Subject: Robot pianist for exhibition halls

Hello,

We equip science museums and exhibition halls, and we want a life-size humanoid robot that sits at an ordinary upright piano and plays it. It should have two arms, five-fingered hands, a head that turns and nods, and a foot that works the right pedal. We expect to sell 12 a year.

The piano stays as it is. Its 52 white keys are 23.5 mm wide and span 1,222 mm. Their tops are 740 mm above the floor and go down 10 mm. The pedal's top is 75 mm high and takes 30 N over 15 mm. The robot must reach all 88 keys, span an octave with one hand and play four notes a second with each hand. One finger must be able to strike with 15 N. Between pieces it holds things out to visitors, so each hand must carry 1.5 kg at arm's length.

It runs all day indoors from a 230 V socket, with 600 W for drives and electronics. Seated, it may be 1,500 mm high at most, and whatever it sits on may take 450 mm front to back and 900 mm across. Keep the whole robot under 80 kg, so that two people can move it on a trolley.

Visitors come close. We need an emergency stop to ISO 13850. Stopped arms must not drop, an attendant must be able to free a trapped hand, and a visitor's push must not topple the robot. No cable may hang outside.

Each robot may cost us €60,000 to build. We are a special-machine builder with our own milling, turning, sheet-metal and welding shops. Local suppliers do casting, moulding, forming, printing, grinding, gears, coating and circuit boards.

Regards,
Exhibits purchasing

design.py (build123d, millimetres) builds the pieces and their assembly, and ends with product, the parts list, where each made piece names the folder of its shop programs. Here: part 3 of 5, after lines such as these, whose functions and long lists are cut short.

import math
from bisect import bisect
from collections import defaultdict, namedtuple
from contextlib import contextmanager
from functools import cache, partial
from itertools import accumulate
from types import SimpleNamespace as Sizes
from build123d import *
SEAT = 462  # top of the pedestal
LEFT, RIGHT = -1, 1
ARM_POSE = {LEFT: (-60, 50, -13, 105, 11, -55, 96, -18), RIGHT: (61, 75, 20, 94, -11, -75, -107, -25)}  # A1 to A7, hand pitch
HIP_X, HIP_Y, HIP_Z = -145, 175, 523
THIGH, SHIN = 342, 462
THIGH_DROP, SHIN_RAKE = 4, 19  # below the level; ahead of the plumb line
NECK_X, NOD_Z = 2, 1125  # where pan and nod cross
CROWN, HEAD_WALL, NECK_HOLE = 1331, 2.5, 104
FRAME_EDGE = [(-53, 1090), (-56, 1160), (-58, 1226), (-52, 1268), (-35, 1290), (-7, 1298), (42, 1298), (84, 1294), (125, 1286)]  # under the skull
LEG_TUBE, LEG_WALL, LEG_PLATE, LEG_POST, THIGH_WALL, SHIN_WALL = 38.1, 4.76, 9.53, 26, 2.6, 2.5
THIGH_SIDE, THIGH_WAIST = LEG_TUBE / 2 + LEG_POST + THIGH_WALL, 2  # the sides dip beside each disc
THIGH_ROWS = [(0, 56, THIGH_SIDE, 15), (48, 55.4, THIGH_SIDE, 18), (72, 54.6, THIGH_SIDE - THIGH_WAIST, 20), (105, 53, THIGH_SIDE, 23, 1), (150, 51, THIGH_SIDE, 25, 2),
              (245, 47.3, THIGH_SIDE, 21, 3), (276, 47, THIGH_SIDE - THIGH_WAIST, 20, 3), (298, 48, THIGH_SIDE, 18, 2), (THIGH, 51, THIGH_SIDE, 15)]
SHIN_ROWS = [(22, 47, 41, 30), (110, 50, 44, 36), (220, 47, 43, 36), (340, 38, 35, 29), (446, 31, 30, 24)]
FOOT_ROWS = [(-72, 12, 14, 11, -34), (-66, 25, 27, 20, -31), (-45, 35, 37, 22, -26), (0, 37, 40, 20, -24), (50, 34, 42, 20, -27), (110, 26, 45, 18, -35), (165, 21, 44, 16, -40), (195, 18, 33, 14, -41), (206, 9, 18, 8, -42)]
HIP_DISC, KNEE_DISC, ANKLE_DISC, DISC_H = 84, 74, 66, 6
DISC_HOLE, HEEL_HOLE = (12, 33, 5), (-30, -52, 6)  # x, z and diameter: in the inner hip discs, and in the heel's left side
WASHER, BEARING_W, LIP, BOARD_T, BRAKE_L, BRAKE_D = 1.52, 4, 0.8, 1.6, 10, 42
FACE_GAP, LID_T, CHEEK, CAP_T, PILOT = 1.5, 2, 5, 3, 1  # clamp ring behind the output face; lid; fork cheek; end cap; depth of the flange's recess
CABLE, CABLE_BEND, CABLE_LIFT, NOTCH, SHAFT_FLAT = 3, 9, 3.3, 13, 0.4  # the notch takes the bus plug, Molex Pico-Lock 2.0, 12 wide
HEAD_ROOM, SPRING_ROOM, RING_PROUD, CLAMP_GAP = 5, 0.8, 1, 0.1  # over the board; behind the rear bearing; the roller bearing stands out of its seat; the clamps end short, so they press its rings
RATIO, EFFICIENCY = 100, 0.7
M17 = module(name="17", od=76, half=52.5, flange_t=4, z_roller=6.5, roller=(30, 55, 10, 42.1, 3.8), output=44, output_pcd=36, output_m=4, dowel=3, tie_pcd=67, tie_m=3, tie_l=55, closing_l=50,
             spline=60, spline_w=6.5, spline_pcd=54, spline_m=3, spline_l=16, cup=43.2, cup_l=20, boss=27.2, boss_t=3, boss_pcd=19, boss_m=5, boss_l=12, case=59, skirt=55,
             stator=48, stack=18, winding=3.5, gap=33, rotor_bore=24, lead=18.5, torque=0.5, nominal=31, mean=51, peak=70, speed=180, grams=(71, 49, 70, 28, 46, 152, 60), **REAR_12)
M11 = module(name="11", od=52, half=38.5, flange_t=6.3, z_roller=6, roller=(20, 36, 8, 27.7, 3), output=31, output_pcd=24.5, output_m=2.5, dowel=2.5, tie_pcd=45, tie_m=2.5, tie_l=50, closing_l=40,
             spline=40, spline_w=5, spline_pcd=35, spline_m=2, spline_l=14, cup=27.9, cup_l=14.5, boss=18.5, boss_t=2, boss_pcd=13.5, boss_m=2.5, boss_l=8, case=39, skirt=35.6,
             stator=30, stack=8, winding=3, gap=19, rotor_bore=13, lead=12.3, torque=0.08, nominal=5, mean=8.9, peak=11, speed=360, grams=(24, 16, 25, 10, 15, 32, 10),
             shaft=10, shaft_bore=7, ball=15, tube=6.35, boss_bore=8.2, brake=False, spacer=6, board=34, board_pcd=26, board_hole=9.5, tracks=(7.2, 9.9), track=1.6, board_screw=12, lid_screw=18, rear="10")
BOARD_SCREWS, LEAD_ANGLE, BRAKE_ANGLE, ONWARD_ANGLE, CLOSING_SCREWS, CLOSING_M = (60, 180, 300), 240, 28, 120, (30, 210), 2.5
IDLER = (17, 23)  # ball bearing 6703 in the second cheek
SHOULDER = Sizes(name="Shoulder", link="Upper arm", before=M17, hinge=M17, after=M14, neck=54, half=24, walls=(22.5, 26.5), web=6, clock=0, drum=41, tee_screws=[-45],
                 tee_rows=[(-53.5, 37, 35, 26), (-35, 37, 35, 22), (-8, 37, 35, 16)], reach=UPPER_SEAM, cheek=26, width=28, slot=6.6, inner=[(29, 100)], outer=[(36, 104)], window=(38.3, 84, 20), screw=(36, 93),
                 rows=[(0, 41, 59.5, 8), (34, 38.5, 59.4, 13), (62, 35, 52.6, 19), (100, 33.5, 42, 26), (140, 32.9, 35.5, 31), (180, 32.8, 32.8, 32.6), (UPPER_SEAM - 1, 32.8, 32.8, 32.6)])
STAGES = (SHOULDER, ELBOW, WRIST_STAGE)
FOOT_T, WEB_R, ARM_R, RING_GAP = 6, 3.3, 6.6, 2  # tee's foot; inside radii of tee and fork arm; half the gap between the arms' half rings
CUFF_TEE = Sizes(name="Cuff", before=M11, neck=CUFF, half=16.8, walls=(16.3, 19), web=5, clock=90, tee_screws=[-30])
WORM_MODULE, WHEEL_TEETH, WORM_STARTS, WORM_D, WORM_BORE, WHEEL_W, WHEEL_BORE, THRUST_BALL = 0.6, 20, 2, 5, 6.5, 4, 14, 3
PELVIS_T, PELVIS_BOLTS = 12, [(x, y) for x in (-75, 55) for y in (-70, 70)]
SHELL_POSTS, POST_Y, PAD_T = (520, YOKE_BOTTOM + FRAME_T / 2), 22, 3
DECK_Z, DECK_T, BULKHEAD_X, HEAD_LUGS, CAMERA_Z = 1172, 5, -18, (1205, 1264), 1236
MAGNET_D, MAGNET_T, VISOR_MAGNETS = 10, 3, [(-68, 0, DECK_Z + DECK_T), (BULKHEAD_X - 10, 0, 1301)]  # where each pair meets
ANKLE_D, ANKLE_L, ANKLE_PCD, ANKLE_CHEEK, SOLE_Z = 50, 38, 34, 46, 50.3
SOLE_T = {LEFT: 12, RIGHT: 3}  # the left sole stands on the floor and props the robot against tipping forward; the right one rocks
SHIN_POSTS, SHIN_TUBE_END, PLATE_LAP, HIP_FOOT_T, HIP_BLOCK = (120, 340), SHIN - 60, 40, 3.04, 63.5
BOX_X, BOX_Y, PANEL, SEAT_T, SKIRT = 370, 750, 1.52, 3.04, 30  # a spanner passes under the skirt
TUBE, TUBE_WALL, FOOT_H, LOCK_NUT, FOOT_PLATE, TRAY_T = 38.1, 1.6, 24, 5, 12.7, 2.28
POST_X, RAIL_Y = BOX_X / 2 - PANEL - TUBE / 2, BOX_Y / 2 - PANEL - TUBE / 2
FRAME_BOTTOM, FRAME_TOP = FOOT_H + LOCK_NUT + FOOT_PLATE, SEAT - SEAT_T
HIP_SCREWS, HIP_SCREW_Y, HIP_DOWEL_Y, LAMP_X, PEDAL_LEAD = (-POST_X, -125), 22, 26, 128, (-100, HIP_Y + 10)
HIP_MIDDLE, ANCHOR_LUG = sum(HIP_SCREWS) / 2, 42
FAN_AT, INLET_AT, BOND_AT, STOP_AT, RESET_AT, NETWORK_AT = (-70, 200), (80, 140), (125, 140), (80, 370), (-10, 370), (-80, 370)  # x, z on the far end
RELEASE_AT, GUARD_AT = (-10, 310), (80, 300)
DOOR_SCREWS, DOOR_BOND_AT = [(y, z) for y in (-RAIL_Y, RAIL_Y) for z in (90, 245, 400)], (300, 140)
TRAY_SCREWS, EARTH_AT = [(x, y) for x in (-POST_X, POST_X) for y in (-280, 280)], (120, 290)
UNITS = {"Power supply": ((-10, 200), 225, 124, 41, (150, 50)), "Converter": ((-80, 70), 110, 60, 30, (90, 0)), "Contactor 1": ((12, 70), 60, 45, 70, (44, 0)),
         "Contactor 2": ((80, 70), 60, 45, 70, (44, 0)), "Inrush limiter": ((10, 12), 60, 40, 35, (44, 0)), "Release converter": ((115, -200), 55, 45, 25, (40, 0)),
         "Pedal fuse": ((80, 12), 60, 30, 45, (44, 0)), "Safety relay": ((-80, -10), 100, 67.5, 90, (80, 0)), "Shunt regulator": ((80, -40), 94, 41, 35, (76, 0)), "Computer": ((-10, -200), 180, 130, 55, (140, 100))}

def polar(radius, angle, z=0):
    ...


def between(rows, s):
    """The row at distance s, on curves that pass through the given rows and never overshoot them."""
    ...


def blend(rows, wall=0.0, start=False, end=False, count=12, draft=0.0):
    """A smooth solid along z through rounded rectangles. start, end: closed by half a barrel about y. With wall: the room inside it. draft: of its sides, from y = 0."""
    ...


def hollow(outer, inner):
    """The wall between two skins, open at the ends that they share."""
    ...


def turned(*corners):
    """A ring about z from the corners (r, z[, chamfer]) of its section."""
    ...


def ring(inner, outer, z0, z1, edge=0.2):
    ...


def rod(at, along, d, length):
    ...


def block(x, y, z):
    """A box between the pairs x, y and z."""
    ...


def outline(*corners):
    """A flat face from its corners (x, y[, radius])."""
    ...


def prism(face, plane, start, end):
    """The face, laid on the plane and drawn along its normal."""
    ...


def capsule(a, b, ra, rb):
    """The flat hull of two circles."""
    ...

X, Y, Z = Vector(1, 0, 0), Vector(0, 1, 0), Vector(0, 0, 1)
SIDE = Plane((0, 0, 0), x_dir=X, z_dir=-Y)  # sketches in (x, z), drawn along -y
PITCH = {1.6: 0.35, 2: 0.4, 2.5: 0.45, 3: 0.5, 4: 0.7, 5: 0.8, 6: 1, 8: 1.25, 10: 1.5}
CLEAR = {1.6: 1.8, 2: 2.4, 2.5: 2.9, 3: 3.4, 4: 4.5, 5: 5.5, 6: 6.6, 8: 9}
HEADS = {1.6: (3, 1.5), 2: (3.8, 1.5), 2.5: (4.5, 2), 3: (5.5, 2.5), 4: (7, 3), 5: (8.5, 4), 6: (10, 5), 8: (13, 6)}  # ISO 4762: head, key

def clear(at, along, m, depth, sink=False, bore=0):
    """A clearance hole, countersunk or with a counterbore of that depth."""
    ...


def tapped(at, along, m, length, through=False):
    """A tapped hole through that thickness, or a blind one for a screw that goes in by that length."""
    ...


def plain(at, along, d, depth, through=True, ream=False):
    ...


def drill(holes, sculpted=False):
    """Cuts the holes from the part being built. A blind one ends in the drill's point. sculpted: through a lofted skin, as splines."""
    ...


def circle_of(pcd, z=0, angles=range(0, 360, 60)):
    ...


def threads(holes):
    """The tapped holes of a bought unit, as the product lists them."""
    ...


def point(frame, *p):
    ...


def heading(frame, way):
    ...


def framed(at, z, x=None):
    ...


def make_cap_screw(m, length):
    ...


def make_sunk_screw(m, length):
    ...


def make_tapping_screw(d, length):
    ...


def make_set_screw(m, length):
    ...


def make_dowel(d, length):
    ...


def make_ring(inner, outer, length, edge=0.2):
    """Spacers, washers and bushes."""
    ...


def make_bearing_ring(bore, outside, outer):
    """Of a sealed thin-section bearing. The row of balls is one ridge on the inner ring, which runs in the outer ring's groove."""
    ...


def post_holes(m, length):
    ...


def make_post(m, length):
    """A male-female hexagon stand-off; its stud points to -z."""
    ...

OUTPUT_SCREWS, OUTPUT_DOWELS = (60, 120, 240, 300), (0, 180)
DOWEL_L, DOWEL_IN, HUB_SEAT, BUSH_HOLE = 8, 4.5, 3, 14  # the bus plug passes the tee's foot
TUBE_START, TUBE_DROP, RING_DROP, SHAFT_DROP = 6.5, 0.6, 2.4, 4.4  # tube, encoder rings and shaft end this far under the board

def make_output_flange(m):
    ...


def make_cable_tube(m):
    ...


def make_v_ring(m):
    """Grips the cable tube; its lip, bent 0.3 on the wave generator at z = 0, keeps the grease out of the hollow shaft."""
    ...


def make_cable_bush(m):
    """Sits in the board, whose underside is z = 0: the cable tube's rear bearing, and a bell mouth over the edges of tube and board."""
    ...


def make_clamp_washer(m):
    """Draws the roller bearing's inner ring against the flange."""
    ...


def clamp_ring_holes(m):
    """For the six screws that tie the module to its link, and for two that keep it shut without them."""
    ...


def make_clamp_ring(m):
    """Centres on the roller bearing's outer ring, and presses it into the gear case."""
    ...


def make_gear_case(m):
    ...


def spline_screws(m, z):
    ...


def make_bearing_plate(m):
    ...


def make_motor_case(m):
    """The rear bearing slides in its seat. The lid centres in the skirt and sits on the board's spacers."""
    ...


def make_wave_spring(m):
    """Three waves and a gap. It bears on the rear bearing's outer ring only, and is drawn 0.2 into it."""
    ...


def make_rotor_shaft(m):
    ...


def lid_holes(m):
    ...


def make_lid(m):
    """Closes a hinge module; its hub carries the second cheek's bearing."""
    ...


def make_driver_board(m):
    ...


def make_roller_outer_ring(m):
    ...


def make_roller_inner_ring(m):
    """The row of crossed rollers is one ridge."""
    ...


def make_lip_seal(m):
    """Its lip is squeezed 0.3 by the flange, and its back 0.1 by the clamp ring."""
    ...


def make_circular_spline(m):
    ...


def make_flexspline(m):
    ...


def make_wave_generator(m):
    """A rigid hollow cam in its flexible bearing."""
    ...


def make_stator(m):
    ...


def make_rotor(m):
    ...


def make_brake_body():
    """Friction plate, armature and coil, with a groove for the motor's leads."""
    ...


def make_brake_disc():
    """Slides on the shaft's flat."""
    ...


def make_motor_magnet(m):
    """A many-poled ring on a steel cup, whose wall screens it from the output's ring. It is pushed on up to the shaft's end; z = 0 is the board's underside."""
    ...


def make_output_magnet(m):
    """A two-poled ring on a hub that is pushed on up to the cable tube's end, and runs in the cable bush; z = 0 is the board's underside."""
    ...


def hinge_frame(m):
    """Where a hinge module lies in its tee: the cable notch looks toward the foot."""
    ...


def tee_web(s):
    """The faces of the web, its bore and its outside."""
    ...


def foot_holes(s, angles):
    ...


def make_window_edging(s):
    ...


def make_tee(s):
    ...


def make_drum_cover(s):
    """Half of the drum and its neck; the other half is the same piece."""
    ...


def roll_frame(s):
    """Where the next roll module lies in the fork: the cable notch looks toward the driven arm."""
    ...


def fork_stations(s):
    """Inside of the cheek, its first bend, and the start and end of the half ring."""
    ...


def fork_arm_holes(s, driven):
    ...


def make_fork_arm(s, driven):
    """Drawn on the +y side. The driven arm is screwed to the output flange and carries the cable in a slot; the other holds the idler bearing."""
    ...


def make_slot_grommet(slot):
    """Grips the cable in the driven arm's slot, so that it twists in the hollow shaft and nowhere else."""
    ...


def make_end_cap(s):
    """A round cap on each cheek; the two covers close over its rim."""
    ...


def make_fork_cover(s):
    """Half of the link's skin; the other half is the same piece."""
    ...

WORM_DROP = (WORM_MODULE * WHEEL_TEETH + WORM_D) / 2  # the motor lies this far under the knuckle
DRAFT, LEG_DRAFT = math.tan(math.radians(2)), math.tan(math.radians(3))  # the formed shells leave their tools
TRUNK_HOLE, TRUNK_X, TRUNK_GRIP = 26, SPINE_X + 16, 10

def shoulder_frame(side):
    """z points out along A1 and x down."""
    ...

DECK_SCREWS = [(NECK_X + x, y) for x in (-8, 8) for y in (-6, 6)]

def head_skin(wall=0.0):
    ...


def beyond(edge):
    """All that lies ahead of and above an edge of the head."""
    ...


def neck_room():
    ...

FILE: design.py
def make_face_frame():
    """The dark rims that show between visor and skull, on a bulkhead and a deck."""
    with BuildPart() as frame:
        add(hollow(head_skin(HEAD_WALL + 0.15), head_skin(2 * HEAD_WALL + 0.5)))
        add(beyond(FRAME_EDGE), mode=Mode.INTERSECT)
        add(Solid.extrude(head_skin(HEAD_WALL + 2).faces().sort_by(Axis.Z)[0], Z * 2))  # closes the chin
        add([block((-100, 120), (-27, 27), (1150, 1400)), block((68, 120), (-90, 90), (1150, 1400)), neck_room()], mode=Mode.SUBTRACT)
        inside = head_skin(HEAD_WALL + 1.5)
        add([inside & block((BULKHEAD_X, BULKHEAD_X + 4), (-36, 36), (DECK_Z, 1400)), inside & block((-100, NECK_X + 16), (-36, 36), (DECK_Z, DECK_Z + DECK_T))])
        x, _, z = VISOR_MAGNETS[1]
        add(block((x - 8, BULKHEAD_X + 1), (-8, 8), (z - DECK_T, z)))
        add([rod(at, -Z, MAGNET_D + 0.3, MAGNET_T) for at in VISOR_MAGNETS], mode=Mode.SUBTRACT)
        add([rod((BULKHEAD_X - 12, 0, DECK_Z), Z, 14, DECK_T), *(rod((BULKHEAD_X, y, CAMERA_Z), X, CLEAR[2], 4) for y in (-14, 14))], mode=Mode.SUBTRACT)
        drill([*(clear((x, y, DECK_Z + DECK_T), -Z, 3, DECK_T) for x, y in DECK_SCREWS), *(clear((BULKHEAD_X, side * 23, z), X, 3, 4) for z in HEAD_LUGS for side in (1, -1))])
    return frame.part


def make_magnet():
    with BuildPart() as magnet:
        add(turned((0, 0), (MAGNET_D / 2, 0, 0.15), (MAGNET_D / 2, MAGNET_T, 0.15), (0, MAGNET_T)))
    return magnet.part


def camera_holes():
    return [tapped((0, y, 0), -X, 2, 4) for y in (-14, 14)]


def make_camera():
    """Looks at the keys through the visor."""
    with BuildPart() as camera:
        add([block((-16, 0), (-19, 19), (-19, 19)), rod((-16, 0, 0), -X, 14, 45)])
        drill(camera_holes())
    return camera.part


# ================================================================ legs: z runs down the limb, x ahead or up, y along the hinges
KNEE_BEND = 90 - THIGH_DROP - SHIN_RAKE
HIP_TILT = framed((0, 0, 0), Rot(0, -THIGH_DROP, 0).x_axis.direction * -1, Rot(0, -THIGH_DROP, 0).z_axis.direction)
KNEE_AT = Pos(0, 0, THIGH) * Rot(0, -KNEE_BEND, 0)
ANKLE_AT = Pos(0, 0, SHIN) * Rot(0, 90 - SHIN_RAKE, 0)
FLAT = Plane((0, 0, 0), x_dir=Z, z_dir=Y)  # sketches in (z, x), drawn along y
POST_SHIFT, ANKLE_FACE, HEEL, NOTCH_W = 12, ANKLE_L - LEG_PLATE / 2, 32, 36
THIGH_TUBE, SHIN_TUBE_START = (-30, THIGH + 33), LEG_TUBE / 2 / math.sin(math.radians(KNEE_BEND))


def thigh_notches():
    """Where hip block and shin tube pass the rim, in (z, x), and how deep."""
    shin = point(KNEE_AT, 0, 0, 42)
    notch = lambda length: outline(*((a * length / 2, b * NOTCH_W / 2, 5) for a, b in ((-1, -1), (1, -1), (1, 1), (-1, 1))))
    return [(Pos(-1, -49.7) * Rot(0, 0, THIGH_DROP) * notch(90), HIP_BLOCK / 2 + 0.8), (Pos(shin.Z, shin.X) * Rot(0, 0, 90 - KNEE_BEND) * notch(70), LEG_TUBE / 2 + 1.5)]


def thigh_shell_holes(side):
    return [clear((0, side * THIGH_SIDE, z + side * POST_SHIFT), -Y * side, 4, THIGH_WALL) for z in (0, THIGH)]


@cache
def thigh_skin(wall=0.0):
    return blend(THIGH_ROWS, wall, start=True, end=True, count=44, draft=LEG_DRAFT)


def make_thigh_shell(side):
    with BuildPart() as shell:
        add(thigh_skin())
        add(thigh_skin(THIGH_WALL), mode=Mode.SUBTRACT)
        split(bisect_by=Plane((0, 0.15 * side, 0), z_dir=Y * side))
        add([prism(notch, FLAT, 0, side * deep) for notch, deep in thigh_notches()], mode=Mode.SUBTRACT)
        drill(thigh_shell_holes(side))
    return shell.part


SHIN_ENDS = [(0, THIGH_ROWS[-1][1] + 1), (SHIN, ANKLE_D / 2 + 2)]  # hollowed round knee and ankle


@cache
def shin_skin(wall=0.0):
    return blend(SHIN_ROWS, wall, count=20, draft=LEG_DRAFT)


def shin_side(z):
    return between(SHIN_ROWS, z)[2]


def shin_shell_holes(side):
    return [clear((6 * side, (shin_side(z) - 0.1) * side, z), -Y * side, 4, SHIN_WALL + 0.5, sink=True)._replace(sink=8.2) for z in SHIN_POSTS]


def shin_cuts():
    """The room that thigh, knee and ankle take."""
    thigh = outline(*(((p := point(KNEE_AT.inverse(), x, 0, THIGH + z)).Z, p.X) for x, z in ((-SHIN_ENDS[0][1], 0), (0, 0), (0, -90), (-SHIN_ENDS[0][1], -90))))
    return [prism(thigh, FLAT, -60, 60), *(rod((0, -60, z), Y, 2 * r, 120) for z, r in SHIN_ENDS)]


def make_shin_shell(side):
    with BuildPart() as shell:
        add(hollow(shin_skin(), shin_skin(SHIN_WALL)))
        split(bisect_by=Plane((0, 0.15 * side, 0), z_dir=Y * side))
        add(shin_cuts(), mode=Mode.SUBTRACT)
        drill(shin_shell_holes(side))
    return shell.part


def leg_tube_holes(zs, shift):
    """For the shells' stand-offs, which are offset to either side of each z, or of the axis."""
    return [tapped(Vector(0, side * LEG_TUBE / 2, z) + shift * side, -Y * side, 4, LEG_WALL, True) for z in zs for side in (1, -1)]


def thigh_tube_holes():
    return leg_tube_holes((0, THIGH), Z * POST_SHIFT)


def shin_tube_holes():
    return leg_tube_holes(SHIN_POSTS, X * 6)


def make_thigh_tube():
    """Hip block, thigh tube, shin tube and shin plate are one weldment."""
    with BuildPart() as tube:
        with BuildSketch(Plane.XY.offset(THIGH_TUBE[0])):
            Rectangle(LEG_TUBE, LEG_TUBE)
            Rectangle(LEG_TUBE - 2 * LEG_WALL, LEG_TUBE - 2 * LEG_WALL, mode=Mode.SUBTRACT)
        extrude(amount=THIGH_TUBE[1] - THIGH_TUBE[0])
        drill(thigh_tube_holes())
    return tube.part


def make_shin_tube():
    """Mitred to the thigh tube's underside."""
    with BuildPart() as tube:
        with BuildSketch():
            Rectangle(LEG_TUBE, LEG_TUBE)
            Rectangle(LEG_TUBE - 2 * LEG_WALL, LEG_TUBE - 2 * LEG_WALL, mode=Mode.SUBTRACT)
        extrude(amount=SHIN_TUBE_END)
        split(bisect_by=Plane((0, 0, SHIN_TUBE_START), z_dir=heading(KNEE_AT.inverse(), -X)))
        drill(shin_tube_holes())
    return tube.part


def ankle_screws(y, pcd=ANKLE_PCD):
    return [Vector(p.X, y, p.Y) for p in circle_of(pcd, 0, range(45, 360, 90))]


def shin_plate_holes():
    return [clear(p + Z * SHIN, -Y, 4, LEG_PLATE) for p in ankle_screws(1.5 * LEG_PLATE)]


def make_shin_plate():
    """Laps the inside of the shin tube, and carries the ankle."""
    tongue = LEG_TUBE / 2 - LEG_WALL - 0.2
    half = [(SHIN_TUBE_END - PLATE_LAP, tongue, 2), (SHIN_TUBE_END + 2, tongue), (SHIN - 20, 22, 10), (SHIN + 23, 22, 21)]
    with BuildPart() as plate:
        with BuildSketch(FLAT.offset(LEG_PLATE / 2)):
            add(outline(*((z, -x, *r) for z, x, *r in half), *half[::-1]))
        extrude(amount=LEG_PLATE)
        drill(shin_plate_holes())
    return plate.part


HIP_BOLTS, HIP_DOWELS = [(x - HIP_MIDDLE, way * HIP_SCREW_Y) for x in HIP_SCREWS for way in (1, -1)], [(0, way * HIP_DOWEL_Y) for way in (1, -1)]
HIP_BLOCK_H = HIP_Z - SEAT - HIP_FOOT_T - LEG_TUBE / 2 / math.cos(math.radians(THIGH_DROP)) + (HIP_MIDDLE - HIP_X) * math.tan(math.radians(THIGH_DROP))


def hip_block_holes():
    return [*(tapped((x, y, 0), Z, 6, 12.4) for x, y in HIP_BOLTS), *(plain((x, y, 0), Z, 5.98, 14, False, True) for x, y in HIP_DOWELS)]


def make_hip_block():
    """The leg's root, on four screws and two dowels; its top is sawn to the thigh's slope."""
    with BuildPart() as root:
        Box(HIP_BLOCK, HIP_BLOCK, 2 * HIP_BLOCK_H, align=(Align.CENTER, Align.CENTER, Align.MIN))
        split(bisect_by=Plane((0, 0, HIP_BLOCK_H), z_dir=heading(HIP_TILT, -X)))
        drill(hip_block_holes())
    return root.part


def make_hip_foot():
    """The pad between thigh and seat."""
    with BuildPart() as pad:
        with BuildSketch():
            RectangleRounded(72, 116, 6)
            with Locations(HIP_BOLTS + HIP_DOWELS):
                Circle(CLEAR[6] / 2, mode=Mode.SUBTRACT)
        extrude(amount=HIP_FOOT_T)
    return pad.part


def make_lead_guard():
    """Hides the pedal's lead between seat and thigh. It is open toward the hip block, and its sides follow the thigh's round."""
    x, y = PEDAL_LEAD
    with BuildPart() as guard:
        add(block((x - 8, x + 8.5), (y - 8.5, y + 11), (SEAT, HIP_Z - 27)))
        add([block((x - 9, x + 6), (y - 6, y + 8.5), (SEAT - 1, HIP_Z)), rod((HIP_X, y - 20, HIP_Z), Y, 2 * THIGH_ROWS[0][1] + 2, 40)], mode=Mode.SUBTRACT)
    return guard.part


def make_disc(d, hole=None):
    """A domed cap on hip, knee or ankle, hollow over the screws."""
    with BuildPart() as disc:
        Cylinder(d / 2, DISC_H, align=(Align.CENTER, Align.CENTER, Align.MIN))
        fillet(disc.edges().sort_by(Axis.Z)[-1], DISC_H - 1.5)
        add(rod((0, 0, 0), Z, d - 20, DISC_H - 1.6), mode=Mode.SUBTRACT)
        if hole:
            add(rod((math.hypot(*hole[:2]), 0, 0), Z, hole[2], DISC_H), mode=Mode.SUBTRACT)
    return disc.part


def ankle_case_holes():
    return [tapped(p, -Y, 4, 6.5) for p in ankle_screws(LEG_PLATE / 2)]


def ankle_output_holes():
    return [tapped(p, Y, 4, 6.3) for p in ankle_screws(-ANKLE_FACE, 26)]


def make_ankle_case():
    with BuildPart() as case:
        add(rod((0, LEG_PLATE / 2, 0), -Y, ANKLE_D, ANKLE_L - 1))
        add(rod((0, -ANKLE_FACE, 0), Y, 38.1, 12), mode=Mode.SUBTRACT)
        drill(ankle_case_holes())
    return case.part


def make_ankle_output():
    with BuildPart() as output:
        add(rod((0, -ANKLE_FACE, 0), Y, 38, 11.95))
        drill(ankle_output_holes())
    return output.part


SPACER_AT = framed((0, LEG_PLATE / 2, 0), -Y, X)


def ankle_spacer_holes():
    holes = [*ankle_case_holes(), *(h._replace(at=point(Rot(0, 90 - SHIN_RAKE, 0), h.at)) for h in ankle_output_holes())]
    return [h._replace(at=point(SPACER_AT.inverse(), h.at), along=heading(SPACER_AT.inverse(), h.along)) for h in holes]


def make_ankle_spacer():
    """Takes the actuator's place in the left ankle."""
    with BuildPart() as spacer:
        add(ring(14, 44, 0, ANKLE_L, 0.5))
        drill(ankle_spacer_holes())
    return spacer.part


def below_sole(wall):
    """The heel rises behind the sole, so that the toe can lift."""
    return prism(outline((220, wall - SOLE_Z), (-HEEL, wall - SOLE_Z), (-HEEL - 60, wall - SOLE_Z + 20), (-HEEL - 60, -80), (220, -80)), FLAT, -60, 60)


def foot_screws():
    return [clear(p, Y, 4, ANKLE_CHEEK - ANKLE_FACE, bore=ANKLE_CHEEK - ANKLE_FACE - 5.7) for p in ankle_screws(-ANKLE_CHEEK, 26)]


def make_foot():
    with BuildPart() as foot:
        add(blend(FOOT_ROWS, count=30))
        add(below_sole(0), mode=Mode.SUBTRACT)
        add([rod((0, -ANKLE_FACE, 0), Y, 80, 2 * ANKLE_FACE), block((0, 40), (-ANKLE_FACE, ANKLE_FACE), (-48, 38))], mode=Mode.SUBTRACT)
        add(blend(FOOT_ROWS[2:-1], 3, count=24) - below_sole(3), mode=Mode.SUBTRACT)
        add([rod((0, side * ANKLE_FACE, 0), Y * side, ANKLE_DISC + 4, ANKLE_CHEEK - ANKLE_FACE) for side in (1, -1)])
        add(rod((HEEL_HOLE[0], -20, HEEL_HOLE[1]), -Y, HEEL_HOLE[2], 25), mode=Mode.SUBTRACT)
        drill(foot_screws())
    return foot.part


def make_sole(side):
    with BuildPart() as sole:
        with BuildSketch():
            add(capsule((26 - HEEL, 0), (158, 0), 26, 33))
        extrude(amount=SOLE_T[side])
    return sole.part


# ================================================================ pedestal
LONG_RAIL, END_RAIL = 2 * RAIL_Y - TUBE, 2 * POST_X - TUBE
VENT = 4


def tube_holes(kind):
    """Each tube has a vent for welding."""
    vent = [plain((0, -TUBE / 2, 30), Y, VENT, TUBE_WALL)]
    across = lambda z, m: [plain((way * TUBE / 2, 0, z), -X * way, d, TUBE_WALL) for way, d in ((1, CLEAR[m]), (-1, HEADS[m][0] + 1.5))]  # the head passes the lower wall
    pilot = lambda z: plain((TUBE / 2, 0, z), -X, 3.3, TUBE_WALL)
    return vent + {"post": [pilot(z - FRAME_BOTTOM) for y, z in DOOR_SCREWS if y > 0], "end": [], "floor": [pilot(LONG_RAIL / 2 + y) for x, y in TRAY_SCREWS if x > 0],
                   "seat": [h for y, m in ((70, 8), (HIP_Y - HIP_SCREW_Y, 6), (HIP_Y + HIP_SCREW_Y, 6)) for side in (1, -1) for h in across(LONG_RAIL / 2 + side * y, m)]}[kind]


TUBE_LENGTH = {"post": FRAME_TOP - FRAME_BOTTOM, "end": END_RAIL, "floor": LONG_RAIL, "seat": LONG_RAIL}


def make_tube(kind):
    """Square steel tube along z."""
    with BuildPart() as tube:
        with BuildSketch():
            RectangleRounded(TUBE, TUBE, 2 * TUBE_WALL)
            RectangleRounded(TUBE - 2 * TUBE_WALL, TUBE - 2 * TUBE_WALL, TUBE_WALL, mode=Mode.SUBTRACT)
        extrude(amount=TUBE_LENGTH[kind])
        drill(tube_holes(kind))
    return tube.part


def foot_plate_holes():
    return [tapped((0, 0, FOOT_PLATE), -Z, 10, FOOT_PLATE, True)]


def make_foot_plate():
    with BuildPart() as plate:
        with BuildSketch():
            RectangleRounded(TUBE - 1, TUBE - 1, 3)
        extrude(amount=FOOT_PLATE)
        drill(foot_plate_holes())
    return plate.part


def make_levelling_foot(lug=False):
    with BuildPart() as foot:
        add(turned((0, -FOOT_H), (20, -FOOT_H), (20, 3.6 - FOOT_H), (9, -9), (5, -9), (5, 40, 0.8), (0, 40)))
        with BuildSketch():
            RegularPolygon(6.5, 6, major_radius=False)
        extrude(amount=-6)
        if lug:
            with BuildSketch(Plane.XY.offset(-FOOT_H)):
                add(capsule((0, 0), (-ANCHOR_LUG, 0), 19, 11))
                with Locations((-ANCHOR_LUG, 0)):
                    Circle(CLEAR[8] / 2, mode=Mode.SUBTRACT)
            extrude(amount=3.5)
    return foot.part


def on_hips(spots):
    return [(HIP_MIDDLE + x, side * HIP_Y + y) for side in (1, -1) for x, y in spots]


def seat_holes():
    return [plain((x, y, SEAT_T), -Z, 6.03, SEAT_T, ream=True) for x, y in on_hips(HIP_DOWELS)]


def make_seat():
    with BuildPart() as seat:
        with BuildSketch():
            RectangleRounded(BOX_X, BOX_Y, 3)
            for spots, d in ((PELVIS_BOLTS, CLEAR[8]), (on_hips(HIP_BOLTS), CLEAR[6]), ([(TRUNK_X, 0)], TRUNK_HOLE + 4), ([(LAMP_X, 0)], 16.2), ([PEDAL_LEAD], 8)):
                with Locations(spots):
                    Circle(d / 2, mode=Mode.SUBTRACT)
        extrude(amount=SEAT_T)
        drill(seat_holes())
    return seat.part


def make_grommet():
    with BuildPart() as grommet:
        add(turned((2.3, -SEAT_T - 1), (4.1, -SEAT_T - 1, 0.5), (4.1, 0), (5.5, 0), (5.5, 1.5, 0.6), (2.3, 1.5, 0.6)))
    return grommet.part


def make_panel(kind):
    """Flat; x is along the floor and y the height."""
    width = BOX_Y if kind in ("front", "door") else BOX_X - 2 * PANEL
    with BuildPart() as panel:
        with BuildSketch():
            with Locations((0, (SKIRT + FRAME_TOP) / 2)):
                Rectangle(width, FRAME_TOP - SKIRT)
            if kind == "door":
                with Locations(DOOR_SCREWS):
                    Circle(2.3, mode=Mode.SUBTRACT)
                with Locations(DOOR_BOND_AT):
                    Circle(CLEAR[4] / 2, mode=Mode.SUBTRACT)
            if kind == "end":  # the left arm's release button
                with Locations(RELEASE_AT):
                    Circle(22.3 / 2, mode=Mode.SUBTRACT)
            if kind == "service":  # earth stud, mains inlet, buttons, sockets and fan
                with Locations(BOND_AT):
                    Circle(CLEAR[4] / 2, mode=Mode.SUBTRACT)
                with Locations(INLET_AT):
                    RectangleRounded(27.5, 47.5, 1.5, mode=Mode.SUBTRACT)
                with Locations(STOP_AT, RESET_AT, RELEASE_AT, NETWORK_AT):
                    Circle(22.3 / 2, mode=Mode.SUBTRACT)
                with Locations(GUARD_AT):
                    Circle(16.2 / 2, mode=Mode.SUBTRACT)
                with Locations(FAN_AT):
                    with GridLocations(71.5, 71.5, 2, 2):
                        Circle(2.6, mode=Mode.SUBTRACT)
                    with GridLocations(0, 9, 1, 7):
                        SlotOverall(58, 5, mode=Mode.SUBTRACT)
        extrude(amount=PANEL)
    return panel.part


def unit_screws(name):
    a, b = UNITS[name][4]
    return sorted({(x * a / 2, y * b / 2) for x in (1, -1) for y in (1, -1)})


def make_tray():
    """Carries the electrics, and lets the cooling air in."""
    with BuildPart() as tray:
        with BuildSketch():
            RectangleRounded(2 * POST_X + TUBE - 6, LONG_RAIL - 6, 5)
            with Locations([*TRAY_SCREWS, EARTH_AT, *(Vector(*UNITS[name][0]) + Vector(*p) for name in UNITS for p in unit_screws(name))]):
                Circle(2.3, mode=Mode.SUBTRACT)
            with Locations((0, -100)), GridLocations(22, 0, 11, 1):
                SlotOverall(44, 8, rotation=90, mode=Mode.SUBTRACT)
        extrude(amount=TRAY_T)
    return tray.part


def unit_holes(name):
    return [tapped((x, y, 0), Z, 4, 4) for x, y in unit_screws(name)]

def make_unit(name):
    """A boxed electrical unit with a row of terminals at +x."""
    _, length, width, height, _ = UNITS[name]
    with BuildPart() as unit:
        Box(length, width, height, align=(Align.CENTER, Align.CENTER, Align.MIN))
        add(block((length / 2 - 14, length / 2), (-width / 2, width / 2), (height - 14, height)), mode=Mode.SUBTRACT)
        with Locations((length / 2 - 7, 0, height - 11)), GridLocations(0, 9.5, 1, min(9, int(width / 10))):
            Box(10, 8, 6)
        drill(unit_holes(name))
    return unit.part


def make_inlet():
    with BuildPart() as inlet:
        add([block((-15.5, 15.5), (-25.75, 25.75), (0, 3)), block((-13.2, 13.2), (-23.2, 23.2), (-24, 0)), block((-9, 9), (8, 20), (3, 6))])
        add(block((-12, 12), (-21.5, -5.5), (-14, 3)), mode=Mode.SUBTRACT)
        for side in (1, -1):  # snaps
            add(prism(outline((side * 13, -PANEL), (side * 14.3, -PANEL), (side * 13, -9)), SIDE, -4, 4))
    return inlet.part


def make_panel_unit(head, high, hole, deep):
    """A lamp, button or socket in one panel hole. Behind the panel it is one threaded barrel."""
    with BuildPart() as unit:
        add(turned((0, -deep), (hole / 2, -deep), (hole / 2, 0), (hole / 2 + 3, 0), (hole / 2 + 3, high * 0.3), (head / 2, high * 0.45), (head / 2, high, high * 0.3), (0, high)))
    return unit.part


def make_nut(m, across, high):
    with BuildPart() as nut:
        with BuildSketch():
            RegularPolygon(across / 2, 6, major_radius=False)
            Circle(m / 2, mode=Mode.SUBTRACT)
        extrude(amount=high)
    return nut.part


def make_fan():
    with BuildPart() as fan:
        with BuildSketch():
            RectangleRounded(80, 80, 4)
            Circle(38.2, mode=Mode.SUBTRACT)
            with GridLocations(71.5, 71.5, 2, 2):
                Circle(4.3 / 2, mode=Mode.SUBTRACT)
            Circle(17.5)
        extrude(amount=25)
        with Locations((0, 0, 1.5)), PolarLocations(0, 2, angular_range=180):
            Box(78, 4, 3)
        with Locations((0, 0, 14)), PolarLocations(26, 7):
            Box(20, 18, 1.2, rotation=(40, 0, 0))
    return fan.part


# ================================================================ the parts list, and the order in which the pieces go together
SKIN, SHOE, BLACK = "#77797e paint", "#3c3d40 paint", "black paint"
ALUMINIUM, HARD_ALUMINIUM, SHEET_ALUMINIUM, STEEL = "aluminium 6061-T6", "aluminium 7075-T6", "aluminium 5052-H32", "mild steel S235"
PIECES, MAKERS, PLACES, BODIES = {}, {}, defaultdict(list), defaultdict(list, base=[])
JOINS, JOINTS, STOPS, LOOPS, COUPLES, DRIVES, TOOLS, CABLES, STEPS = [], [], [], [], [], [], [], [], [[]]
WORLD = Location()


def made(name, material, finish, make, *sizes):
    PIECES[name], MAKERS[name] = {"folder": name.lower().replace(" ", "_"), "material": material, "finish": finish}, partial(make, *sizes)
    return name


def bought(name, what, make, *sizes, **facts):
    PIECES[name], MAKERS[name] = {"bought": what, **facts}, partial(make, *sizes)
    return name


def copies(name):
    shape = MAKERS[name]()
    return [at * shape for at in PLACES[name]]


def place(name, link, at):
    PLACES[name].append(at)
    BODIES[link].append(f"{name}-{len(PLACES[name])}")
    return BODIES[link][-1]


def put(way, travel, *things):
    STEPS[-1].append({"put": list(things), "from": [round(v, 6) for v in way], "travel": travel})
    return things[0] if len(things) == 1 else things


def fit(name, link, at, way, travel=60, *joins):
    """Places one copy, which comes from that way in its own frame; joins are pairs of another copy and how they hold."""
    copy = put(heading(at, way), travel, place(name, link, at))
    JOINS.extend([copy, other, how] for other, how in joins)
    return copy


@contextmanager
def group(name, frame, way, travel):
    """What is put inside is built on the bench first."""
    STEPS.append([])
    yield
    steps = STEPS.pop()
    STEPS[-1].append({"group": name, "steps": steps})
    put(heading(frame, way), travel, "@" + name)


def by_path(frame, *moves):
    """The last step's way in has several moves, listed from the piece's place outward."""
    STEPS[-1][-1] = {"put": STEPS[-1][-1]["put"], "path": [[round(v, 4) for v in heading(frame, move)] for move in moves]}


def screw(m, length, kind="cap"):
    """Cap screws are class 12.9. Those in metal take threadlocker, which also seals the output flanges' holes; it is no join here."""
    title, standard, make = {"cap": ("Screw M", "ISO4762 M", make_cap_screw), "sunk": ("Countersunk screw M", "ISO10642 M", make_sunk_screw), "tapping": ("Tapping screw ", "TAPPING ", make_tapping_screw),
                             "set": ("Set screw M", "ISO4026 M", make_set_screw)}[kind]
    return bought(f"{title}{m}x{length}", f"{standard}{m}x{length}", make, m, length)


def drive_in(name, link, frame, spots, along, travel=25):
    """Screws whose heads bear at the spots."""
    return put(heading(frame, -along), travel, *(place(name, link, frame * framed(p, -along)) for p in spots))


def fasten(m, length, link, frame, holes):
    """A screw in each of the clearance holes."""
    for h in holes:
        sunk = (h.sink - 2.24 * m) / 2 if h.sink else h.bore[1] if h.bore else 0
        drive_in(screw(m, length, "sunk" if h.sink else "cap"), link, frame, [h.at + h.along * sunk], h.along, length + sunk + 5)


def dowel(d, length):
    return bought(f"Dowel {d}x{length}", f"ISO2338 {d}x{length}", make_dowel, d, length)


def grooved_pin(d, length):
    """For nylon: one half has three raised grooves, which bite. It is drawn smooth."""
    return bought(f"Grooved pin {d}x{length}", f"grooved pin {d} x {length}, half-length taper grooves, ISO 8745", make_dowel, d, length, material="steel", finish="steel")


def spacer(m, length):
    return bought(f"Spacer {m}x{length}", f"spacer sleeve {2 * m} x {m + 0.2} x {length}", make_ring, m + 0.2, 2 * m, length, 0.1, material="brass", finish="brass")


def post(length):
    male = {"male": True, "d": 4, "pitch": PITCH[4], "from": [0, 0, 0], "to": [0, 0, -8]}
    return bought(f"Stand-off {length}", f"male-female hexagon standoff M4 x {length} + 8, 7 across flats", make_post, 4, length, material="aluminium", finish="aluminium", threads=[male, *threads(post_holes(4, length))])


def padded_post(length, link, at):
    fit(post(length), link, at, Z, 15)
    fit(bought("Rubber washer", f"rubber washer 4.3 x 10 x {PAD_T}", make_ring, 4.3, 10, PAD_T, 0.05, material="rubber", finish="black rubber"), link, at * Pos(0, 0, length), Z, 5)


def ball_bearing(bore, outside, at, inner_link, outer_link, way):
    number = {10: 6700, 12: 6701, 17: 6703}[bore]
    what = f"ball bearing {number}-2RS {bore} x {outside} x {BEARING_W}"
    inner, outer = (bought(f"Bearing {number} {word} ring", what, make_bearing_ring, bore, outside, word == "outer", material="steel", finish="steel") for word in ("inner", "outer"))
    return put(heading(at, way), 60, place(inner, inner_link, at), place(outer, outer_link, at))


def hinge(name, on, moves, frame, axis, span=None, **more):
    JOINTS.append({"name": name, "type": "hinge", "on": on, "moves": moves, "at": list(frame.position), "axis": list(heading(frame, axis)), **({"range": list(span)} if span else {}), **more})


def driven(name, on, moves, frame, axis, span, by, rated, peak, speed, brake=False):
    hinge(name, on, moves, frame, axis, span)
    DRIVES.append({"joint": name, "by": list(by), "rated": rated, "peak": peak, "speed": speed, "brake": brake})


def cable(d, cores, *points):
    """One or more cores side by side, by their colours. Each point: the link that carries it, a frame, and the place and heading in that frame."""
    cores, runs, last = cores.split(), [], None
    for link, frame, at, way in points:
        way = heading(frame, Vector(way).normalized())
        if last is None:
            across = Plane(frame.position, z_dir=way).x_dir
        elif last.cross(way).length > 1e-3:
            across = across.rotate(Axis((0, 0, 0), last.cross(way)), last.get_angle(way))
        runs, last = [*runs, (link, point(frame, at), way, across)], way
    apart = d / 2 / math.sin(math.pi / len(cores)) if len(cores) > 1 else 0
    for k, colour in enumerate(cores):
        through = [[link, list(at + across.rotate(Axis((0, 0, 0), way), 360 * k / len(cores)) * apart), list(way)] for link, at, way, across in runs]
        CABLES.append({"d": d, "finish": f"{colour} plastic", "through": through})


PAIR, BUS, PHASES, WIRE = "red black", "red black blue", "red yellow blue", 1.4  # the bus: 48 V, its return, and a twisted CAN pair as one blue core


# ---------------------------------------------------------------- joint module
def fit_module(m, joint, case, link, at, out, axis, span, lidded=False):
    """Builds and closes a module on the bench, sets it into its seat from the front, and ties it there. at: its case; out: its output."""
    size, rotor, steel, rubber = m.name, f"{joint} rotor", dict(material="steel", finish="steel"), dict(material="rubber NBR", finish="black rubber")
    grams = dict(zip(("outer", "inner", "spline", "cup", "cam", "stator", "rotor"), m.grams))
    gear = f"strain wave reducer, cup component set, size {size}, {RATIO}:1, {m.nominal} N m, bored for a hollow shaft" + f", high-torque series, mean load up to {m.mean} N m" * (m is not M11)
    roller = "crossed roller bearing {} x {} x {}".format(*m.roller)
    motor = f"frameless servo motor {m.stator} x {m.stack}, 48 V, {m.torque} N m"
    turned_in = lambda name, make, material=ALUMINIUM, finish="aluminium": made(f"{name} {size}", material, finish, make, m)
    with group(f"{joint} module", at, -Z, 115):
        housing = fit(turned_in("Motor case", make_motor_case), case, at, Z)
        stator = fit(bought(f"Stator {size}", motor, make_stator, m, material="steel", finish="copper", grams=grams["stator"]), case, at, -Z, 30, (housing, "glue"))
        spring = bought(f"Wave spring {m.ball}", f"gap-type wave spring for a {m.ball} mm bearing seat, 0.2 thick, free height 1.5, 20 N", make_wave_spring, m, material="spring steel", finish="steel", flexible=True)
        fit(spring, case, at * Pos(0, 0, m.z_floor), -Z, 35)
        with group(f"{joint} shaft", at, -Z, 50):
            shaft = fit(turned_in("Rotor shaft", make_rotor_shaft, "alloy steel 42CrMo4", "steel"), rotor, at, Z)
            magnets = fit(bought(f"Rotor {size}", motor, make_rotor, m, grams=grams["rotor"], **steel), rotor, at, -Z, 40, (shaft, "glue"))
            rear, front = (ball_bearing(m.shaft, m.ball, at * Pos(0, 0, z), rotor, case, way) for z, way in ((m.z_rear, Z), (m.z_case - BEARING_W, -Z)))
            JOINS.extend([[rear[0], shaft, "press"], [front[0], shaft, "press"]])  # only the inner rings are tight; the rear bearing floats on the spring
        fit(turned_in("Bearing plate", make_bearing_plate), case, at, -Z, 20, (front[1], "glue"))  # a slip fit, with retaining compound
        fit(bought(f"Circular spline {size}", gear, make_circular_spline, m, grams=grams["spline"], **steel), case, at, -Z, 20)
        drive_in(screw(m.spline_m, m.spline_l), case, at, spline_screws(m, m.z_spline), Z)
        if m.brake:
            brake, seat = f"spring-applied brake {BRAKE_D} x {BRAKE_L}, 48 V 4 W, 0.45 N m", at * Pos(0, 0, m.z_back)
            put(heading(at, Z), 30, place(bought("Brake", brake, make_brake_body, grams=62, **steel), case, seat), place(bought("Brake disc", brake, make_brake_disc, grams=9, **steel), rotor, seat))
            cable(1, PAIR, *((case, at, polar(20, BRAKE_ANGLE, z), Z) for z in (m.z_back + BRAKE_L, m.z_board)))
        board, magnet = at * Pos(0, 0, m.z_board), dict(material="steel", finish="blackened steel")
        ring_of = lambda k, bore: f"magnetic encoder ring {2 * m.tracks[k] + m.track:.1f} on a push-on steel hub, bore {bore:.1f}"
        # the shaft's bare front end stands on the anvil while this ring is pressed on, so the bearings take none of the force
        fit(bought(f"Motor encoder ring {m.rear}", ring_of(1, m.seat), make_motor_magnet, m, **magnet), rotor, board, Z, 20, (shaft, "press"))
        cam = fit(bought(f"Wave generator {size}", gear, make_wave_generator, m, grams=grams["cam"], **steel), rotor, at, -Z, 20, (shaft, "glue"))
        with group(f"{joint} output", at, -Z, 100):
            fit(turned_in("Gear case", make_gear_case), case, at, Z)
            put(heading(at, -Z), 20, place(bought(f"Roller bearing {size} outer ring", roller, make_roller_outer_ring, m, grams=grams["outer"], **steel), case, at),
                place(bought(f"Roller bearing {size} inner ring", roller, make_roller_inner_ring, m, grams=grams["inner"], **steel), link, out))
            flange = fit(turned_in("Output flange", make_output_flange, HARD_ALUMINIUM), link, out, -Z, 30)
            fit(turned_in("Clamp washer", make_clamp_washer, "stainless steel 304", "steel"), link, out * Pos(0, 0, m.z_washer), Z, 45)
            cup = fit(bought(f"Flexspline {size}", gear, make_flexspline, m, grams=grams["cup"], **steel), link, out, Z, 45)
            drive_in(screw(m.boss_m, m.boss_l), link, out, circle_of(m.boss_pcd, m.z_boss + m.boss_t, range(30, 360, 60)), -Z, 45)  # by friction they carry 77, 42 and 13 N m
            tube = fit(turned_in("Cable tube", make_cable_tube, "stainless steel 304", "steel"), link, out * Pos(0, 0, TUBE_START), Z, 55, (flange, "glue"))
            fit(bought(f"V-ring {m.tube:.0f}", f"V-ring seal for a shaft of {m.tube:.0f}, NBR", make_v_ring, m, **rubber), link, out * Pos(0, 0, m.z_spline - 0.5), Z, 70, (tube, "press"))
            for p in circle_of(m.output_pcd, DOWEL_IN - DOWEL_L, OUTPUT_DOWELS):
                fit(dowel(m.dowel, DOWEL_L), link, out * Pos(p), -Z, 10, (flange, "press"))
            clamp = fit(turned_in("Clamp ring", make_clamp_ring), case, at, -Z, 15)
            fit(bought(f"Lip seal {size}", f"lip seal {m.output} x {m.output + 6} x 3, NBR, turned to size", make_lip_seal, m, **rubber), case, at * Pos(0, 0, FACE_GAP), -Z, 12, (clamp, "press"))
        fasten(CLOSING_M, m.closing_l, case, at, clamp_ring_holes(m)[6:])
        fit(bought(f"Output encoder ring {m.rear}", ring_of(0, m.hub), make_output_magnet, m, **magnet), link, out * Pos(0, 0, m.z_board), Z, 20, (tube, "press"))
        spacers = lambda length, z: put(heading(at, Z), 20, *(place(spacer(2, length), case, at * Pos(p)) for p in circle_of(m.board_pcd, z, BOARD_SCREWS)))
        spacers(m.spacer, m.z_board - m.spacer)
        driver = fit(made(f"Driver board {m.board}", "FR4", "green plastic", make_driver_board, m), case, board, Z, 15)
        fit(made(f"Cable bush {m.rear}", "acetal (POM)", "white plastic", make_cable_bush, m), case, board, Z, 15, (driver, "press"))
        # here the onward lead is threaded bare from the front and soldered into the board, so the module leaves the bench with its plug hanging out of the flange
        if lidded:
            spacers(HEAD_ROOM, m.z_top)
            fit(turned_in("Lid", make_lid), case, at, Z, 10)
            fasten(2, m.lid_screw, case, at, lid_holes(m))
        else:
            drive_in(screw(2, m.board_screw), case, at, circle_of(m.board_pcd, m.z_top, BOARD_SCREWS), -Z, 30)
    fasten(m.tie_m, m.tie_l, case, at, clamp_ring_holes(m)[:6])
    driven(joint, case, link, at, axis, span, (stator, magnets), m.rated, m.peak, m.speed, m.brake)
    hinge(rotor, case, rotor, at, axis)
    COUPLES.append({"follows": rotor, "drive": joint, "ratio": -RATIO, "between": [cam, cup], "unit": True})
    cable(1.2, PHASES, *((case, at, polar(m.lead, LEAD_ANGLE, z), Z) for z in (m.z_wall - 1, m.z_board)))


def arrive(m, link, at):
    """The arm's cable turns in through the notch, to the board's socket."""
    z, r = m.z_top + CABLE / 2 + 0.15, m.od / 2 - 1 - CABLE_BEND
    return [(link, at, (r, 0, z), -X), (link, at, (m.board / 2 - 3, 0, z), -X)]


def leave(m, case, link, at):
    """From its solder holes over the cable bush and through the hollow shaft, where it twists. A bead of silicone on the board relieves it."""
    z, inward = m.z_top + CABLE_LIFT, polar(-1, ONWARD_ANGLE)
    return [(case, at, polar(m.board / 2 - 2.5, ONWARD_ANGLE, m.z_top + CABLE / 2 + 0.15), inward), (case, at, polar(CABLE_BEND - 1, ONWARD_ANGLE, z), inward),
            (case, at, polar(-1, ONWARD_ANGLE, z - CABLE_BEND), -Z), (link, at, (0, 0, CABLE_BEND - 2.4), -Z)]


# ---------------------------------------------------------------- arm
AXES = ("shoulder pitch", "shoulder swing", "upper arm roll", "elbow", "forearm roll", "wrist yaw", "flange roll", "hand pitch")
LINKS = ("shoulder", "upper arm", "elbow tee", "forearm", "wrist tee", "wrist", "cuff", "palm")


def arm_joint(side, k):
    """Name, the two links, and the range about the pose. Forward, outward and bending count positive."""
    word = "left" if side == LEFT else "right"
    low, high = ((-45, 120), (-10, 100), (-90, 90), (0, 130), (-120, 120), (-100, 100), (-120, 120), (-60, 60))[k]
    pose = ARM_POSE[side][k]
    pose = {0: side * pose, 1: 90 - pose, 6: pose + 90 * side}.get(k, pose)
    return f"{word} {AXES[k]}", f"{word} {LINKS[k - 1]}" if k else "base", f"{word} {LINKS[k]}", (low - pose, high - pose)


def fit_roll(side, k, s, at, tee):
    """The roll module whose output carries that tee."""
    joint, case, link, span = arm_joint(side, k)
    fit_module(s.before, joint, case, link, at, tee * Pos(0, 0, -s.neck) * Rot(0, 0, s.clock) * Rot(180, 0, 0), -Z * (side if k == 0 else 1), span)


def fit_tee(s, link, tee):
    bracket = fit(made(f"{s.name} tee", HARD_ALUMINIUM, "aluminium", make_tee, s), link, tee, Z, 20)
    drive_in(screw(s.before.output_m, 10), link, tee, [p + Z * (FOOT_T - PILOT) for p in foot_holes(s, OUTPUT_SCREWS)], -Z, 15)
    bush = bought("Cable grommet", f"slit rubber sleeve grommet for a {BUSH_HOLE} mm hole, bore 11", make_ring, 11, BUSH_HOLE + 0.3, FOOT_T - PILOT, 0.4, material="rubber", finish="black rubber")
    fit(bush, link, tee * Pos(0, 0, -s.neck), Z, 8, (bracket, "press"))
    if s is SHOULDER:  # the other windows leave the cable ample room
        fit(bought("Window edging", "rubber grommet strip, 1 mm, cut to length", make_window_edging, s, material="rubber", finish="black rubber"), link, tee, Y, 10, (bracket, "press"))


def first_module(side):
    """A1's place on the yoke, and the shoulder's tee."""
    return shoulder_frame(side) * Pos(0, 0, -SHOULDER.neck) * Rot(180, 0, 0), shoulder_frame(side) * Rot(0, 0, ARM_POSE[side][0])


def fit_arm(side):
    (roll, tee), pose, before = first_module(side), ARM_POSE[side], "base"
    for k, s, following in zip((1, 3, 5), STAGES, (*STAGES[1:], CUFF_TEE)):
        joint, case, link, span = arm_joint(side, k)
        m, n, at, fork = s.hinge, s.after, tee * hinge_frame(s.hinge), tee * Rot(0, pose[k], 0)
        fit_tee(s, case, tee)
        fit_module(m, joint, case, link, at, fork * framed((0, -m.half, 0), Y, X), -Z if k == 1 else Z, span, lidded=True)
        for half in (tee, tee * Rot(0, 0, 180)):
            fit(made(f"{s.name} drum cover", "PA12", SKIN, make_drum_cover, s), case, half, X, 50)
            if s is SHOULDER:
                by_path(half, X * 25.5, Z * 10, X * 20, Z * 90)  # out of the arm hole
            drive_in(screw(2, 6), case, half, [(s.walls[1] + 2.5, 0, z) for z in s.tee_screws], -X)
        arm = fork * Rot(0, 0, 180)
        driving = fit(made(f"{s.link} driven arm", HARD_ALUMINIUM, "aluminium", make_fork_arm, s, True), link, arm, Y, 40)
        fasten(m.output_m, 10 if m is M17 else 8, link, arm, [h for h in fork_arm_holes(s, True) if h.sink])
        grip = bought(f"Slot grommet {s.slot}", f"rubber U channel for a {s.slot} mm slot, cut to length", make_slot_grommet, s.slot, material="rubber", finish="black rubber")
        fit(grip, link, arm * Pos(0, m.half, m.output_pcd / 2 - 3), Y, 10, (driving, "press"))
        with group(f"{joint} idler", fork, Y, 40):
            idle = fit(made(f"{s.link} idle arm", HARD_ALUMINIUM, "aluminium", make_fork_arm, s, False), link, fork, Y)
            _, outer = ball_bearing(*IDLER, fork * framed((0, m.half - PILOT, 0), Y), case, link, -Z)
            JOINS.append([outer, idle, "press"])  # the inner ring slips over the lid's hub
        onward, next_tee = fork * roll_frame(s), fork * Pos(0, 0, s.reach) * Rot(0, 0, pose[k + 1]) * Pos(0, 0, following.neck)
        fit_roll(side, k + 1, following, onward, next_tee)
        for way in (1, -1):
            fit(made(f"{s.name} cap", ALUMINIUM, SKIN, make_end_cap, s), link, fork * framed((0, way * (m.half - PILOT + CHEEK), 0), Y * way), Z, 10)
        for half in (fork, arm):
            fit(made(f"{s.link} cover", "PA12", SKIN, make_fork_cover, s), link, half, X)
            by_path(half, X * (s.drum - 2), Z * 200)
            drive_in(screw(2, 6), link, half, [(s.width / 2 + 2.5, way * s.screw[0], s.screw[1]) for way in (1, -1)], -X)
        # one cable into the hinge module, the next out of it and along the driven arm
        web, window, socket = tee_web(s)[0] + 5.5, CABLE_BEND - s.neck, m.z_top + CABLE / 2 + 0.15 - m.half
        cable(WIRE, BUS, *leave(s.before, before, case, roll), (case, tee, (0, 0, -s.neck), Z), (case, tee, (0, max(web, CABLE_BEND), min(window + 14, -m.od / 2 - 6.5)), (0, 1, 1.2 * (k > 1))),
              (case, tee, (0, socket - CABLE_BEND, 1 - m.od / 2), Y), *arrive(m, case, at))
        y, bend, start, _ = fork_stations(s)
        r, socket = n.od / 2 - 2.5, s.reach - n.z_top - CABLE / 2 - 0.15
        slant = [(link, fork, (0, -32.5, s.inner[0][1] + 2), (0, 0.15, 1)), (link, fork, (0, -r, socket - CABLE_BEND), Z)] if s.inner else [(link, fork, (0, -(y + 2.5 + r) / 2, (bend + start) / 2), (0, y + 2.5 - r, start - bend))]
        cable(WIRE, BUS, *leave(m, case, link, at), (link, fork, (0, -m.half - 2.4, CABLE_BEND), Z), (link, fork, (0, -m.half - 2, bend - 5), Z), *slant, *arrive(n, link, onward))
        roll, tee, before = onward, next_tee, link
    fit_hand(side, roll, tee, before)


# ---------------------------------------------------------------- hand
FINGERS = ("index", "middle", "ring", "little")
SPREADS, THUMB_SPREAD = ((-7, 15), (-15, 15), (-15, 15), (-15, 7)), (0, 45)  # index and little finger close until their motors near the shell
SPREAD_SERVO = "micro servo 23.5 x 8 x 16.8, 7.4 V, 0.28 N m"
# The board limits each strike motor to 1 A: 8.8 mN m x 39 x 0.8 = 0.27 N m at its shaft, and x 10 x 0.65 = 1.78 N m at the knuckle. 13000 rpm / 390 is 200 degrees a second.
FINGER_DRIVE = "coreless DC gear motor 12 x 43, 12 V, 10.5 ohm, 8.8 mN m/A, planetary gear 39:1, 0.3 N m at most, with encoder"
WORM_SET = f"worm reducer set, module {WORM_MODULE}, {WHEEL_TEETH // WORM_STARTS}:1, centres {WORM_DROP}: hardened two-start worm and bronze wheel, bored to order"
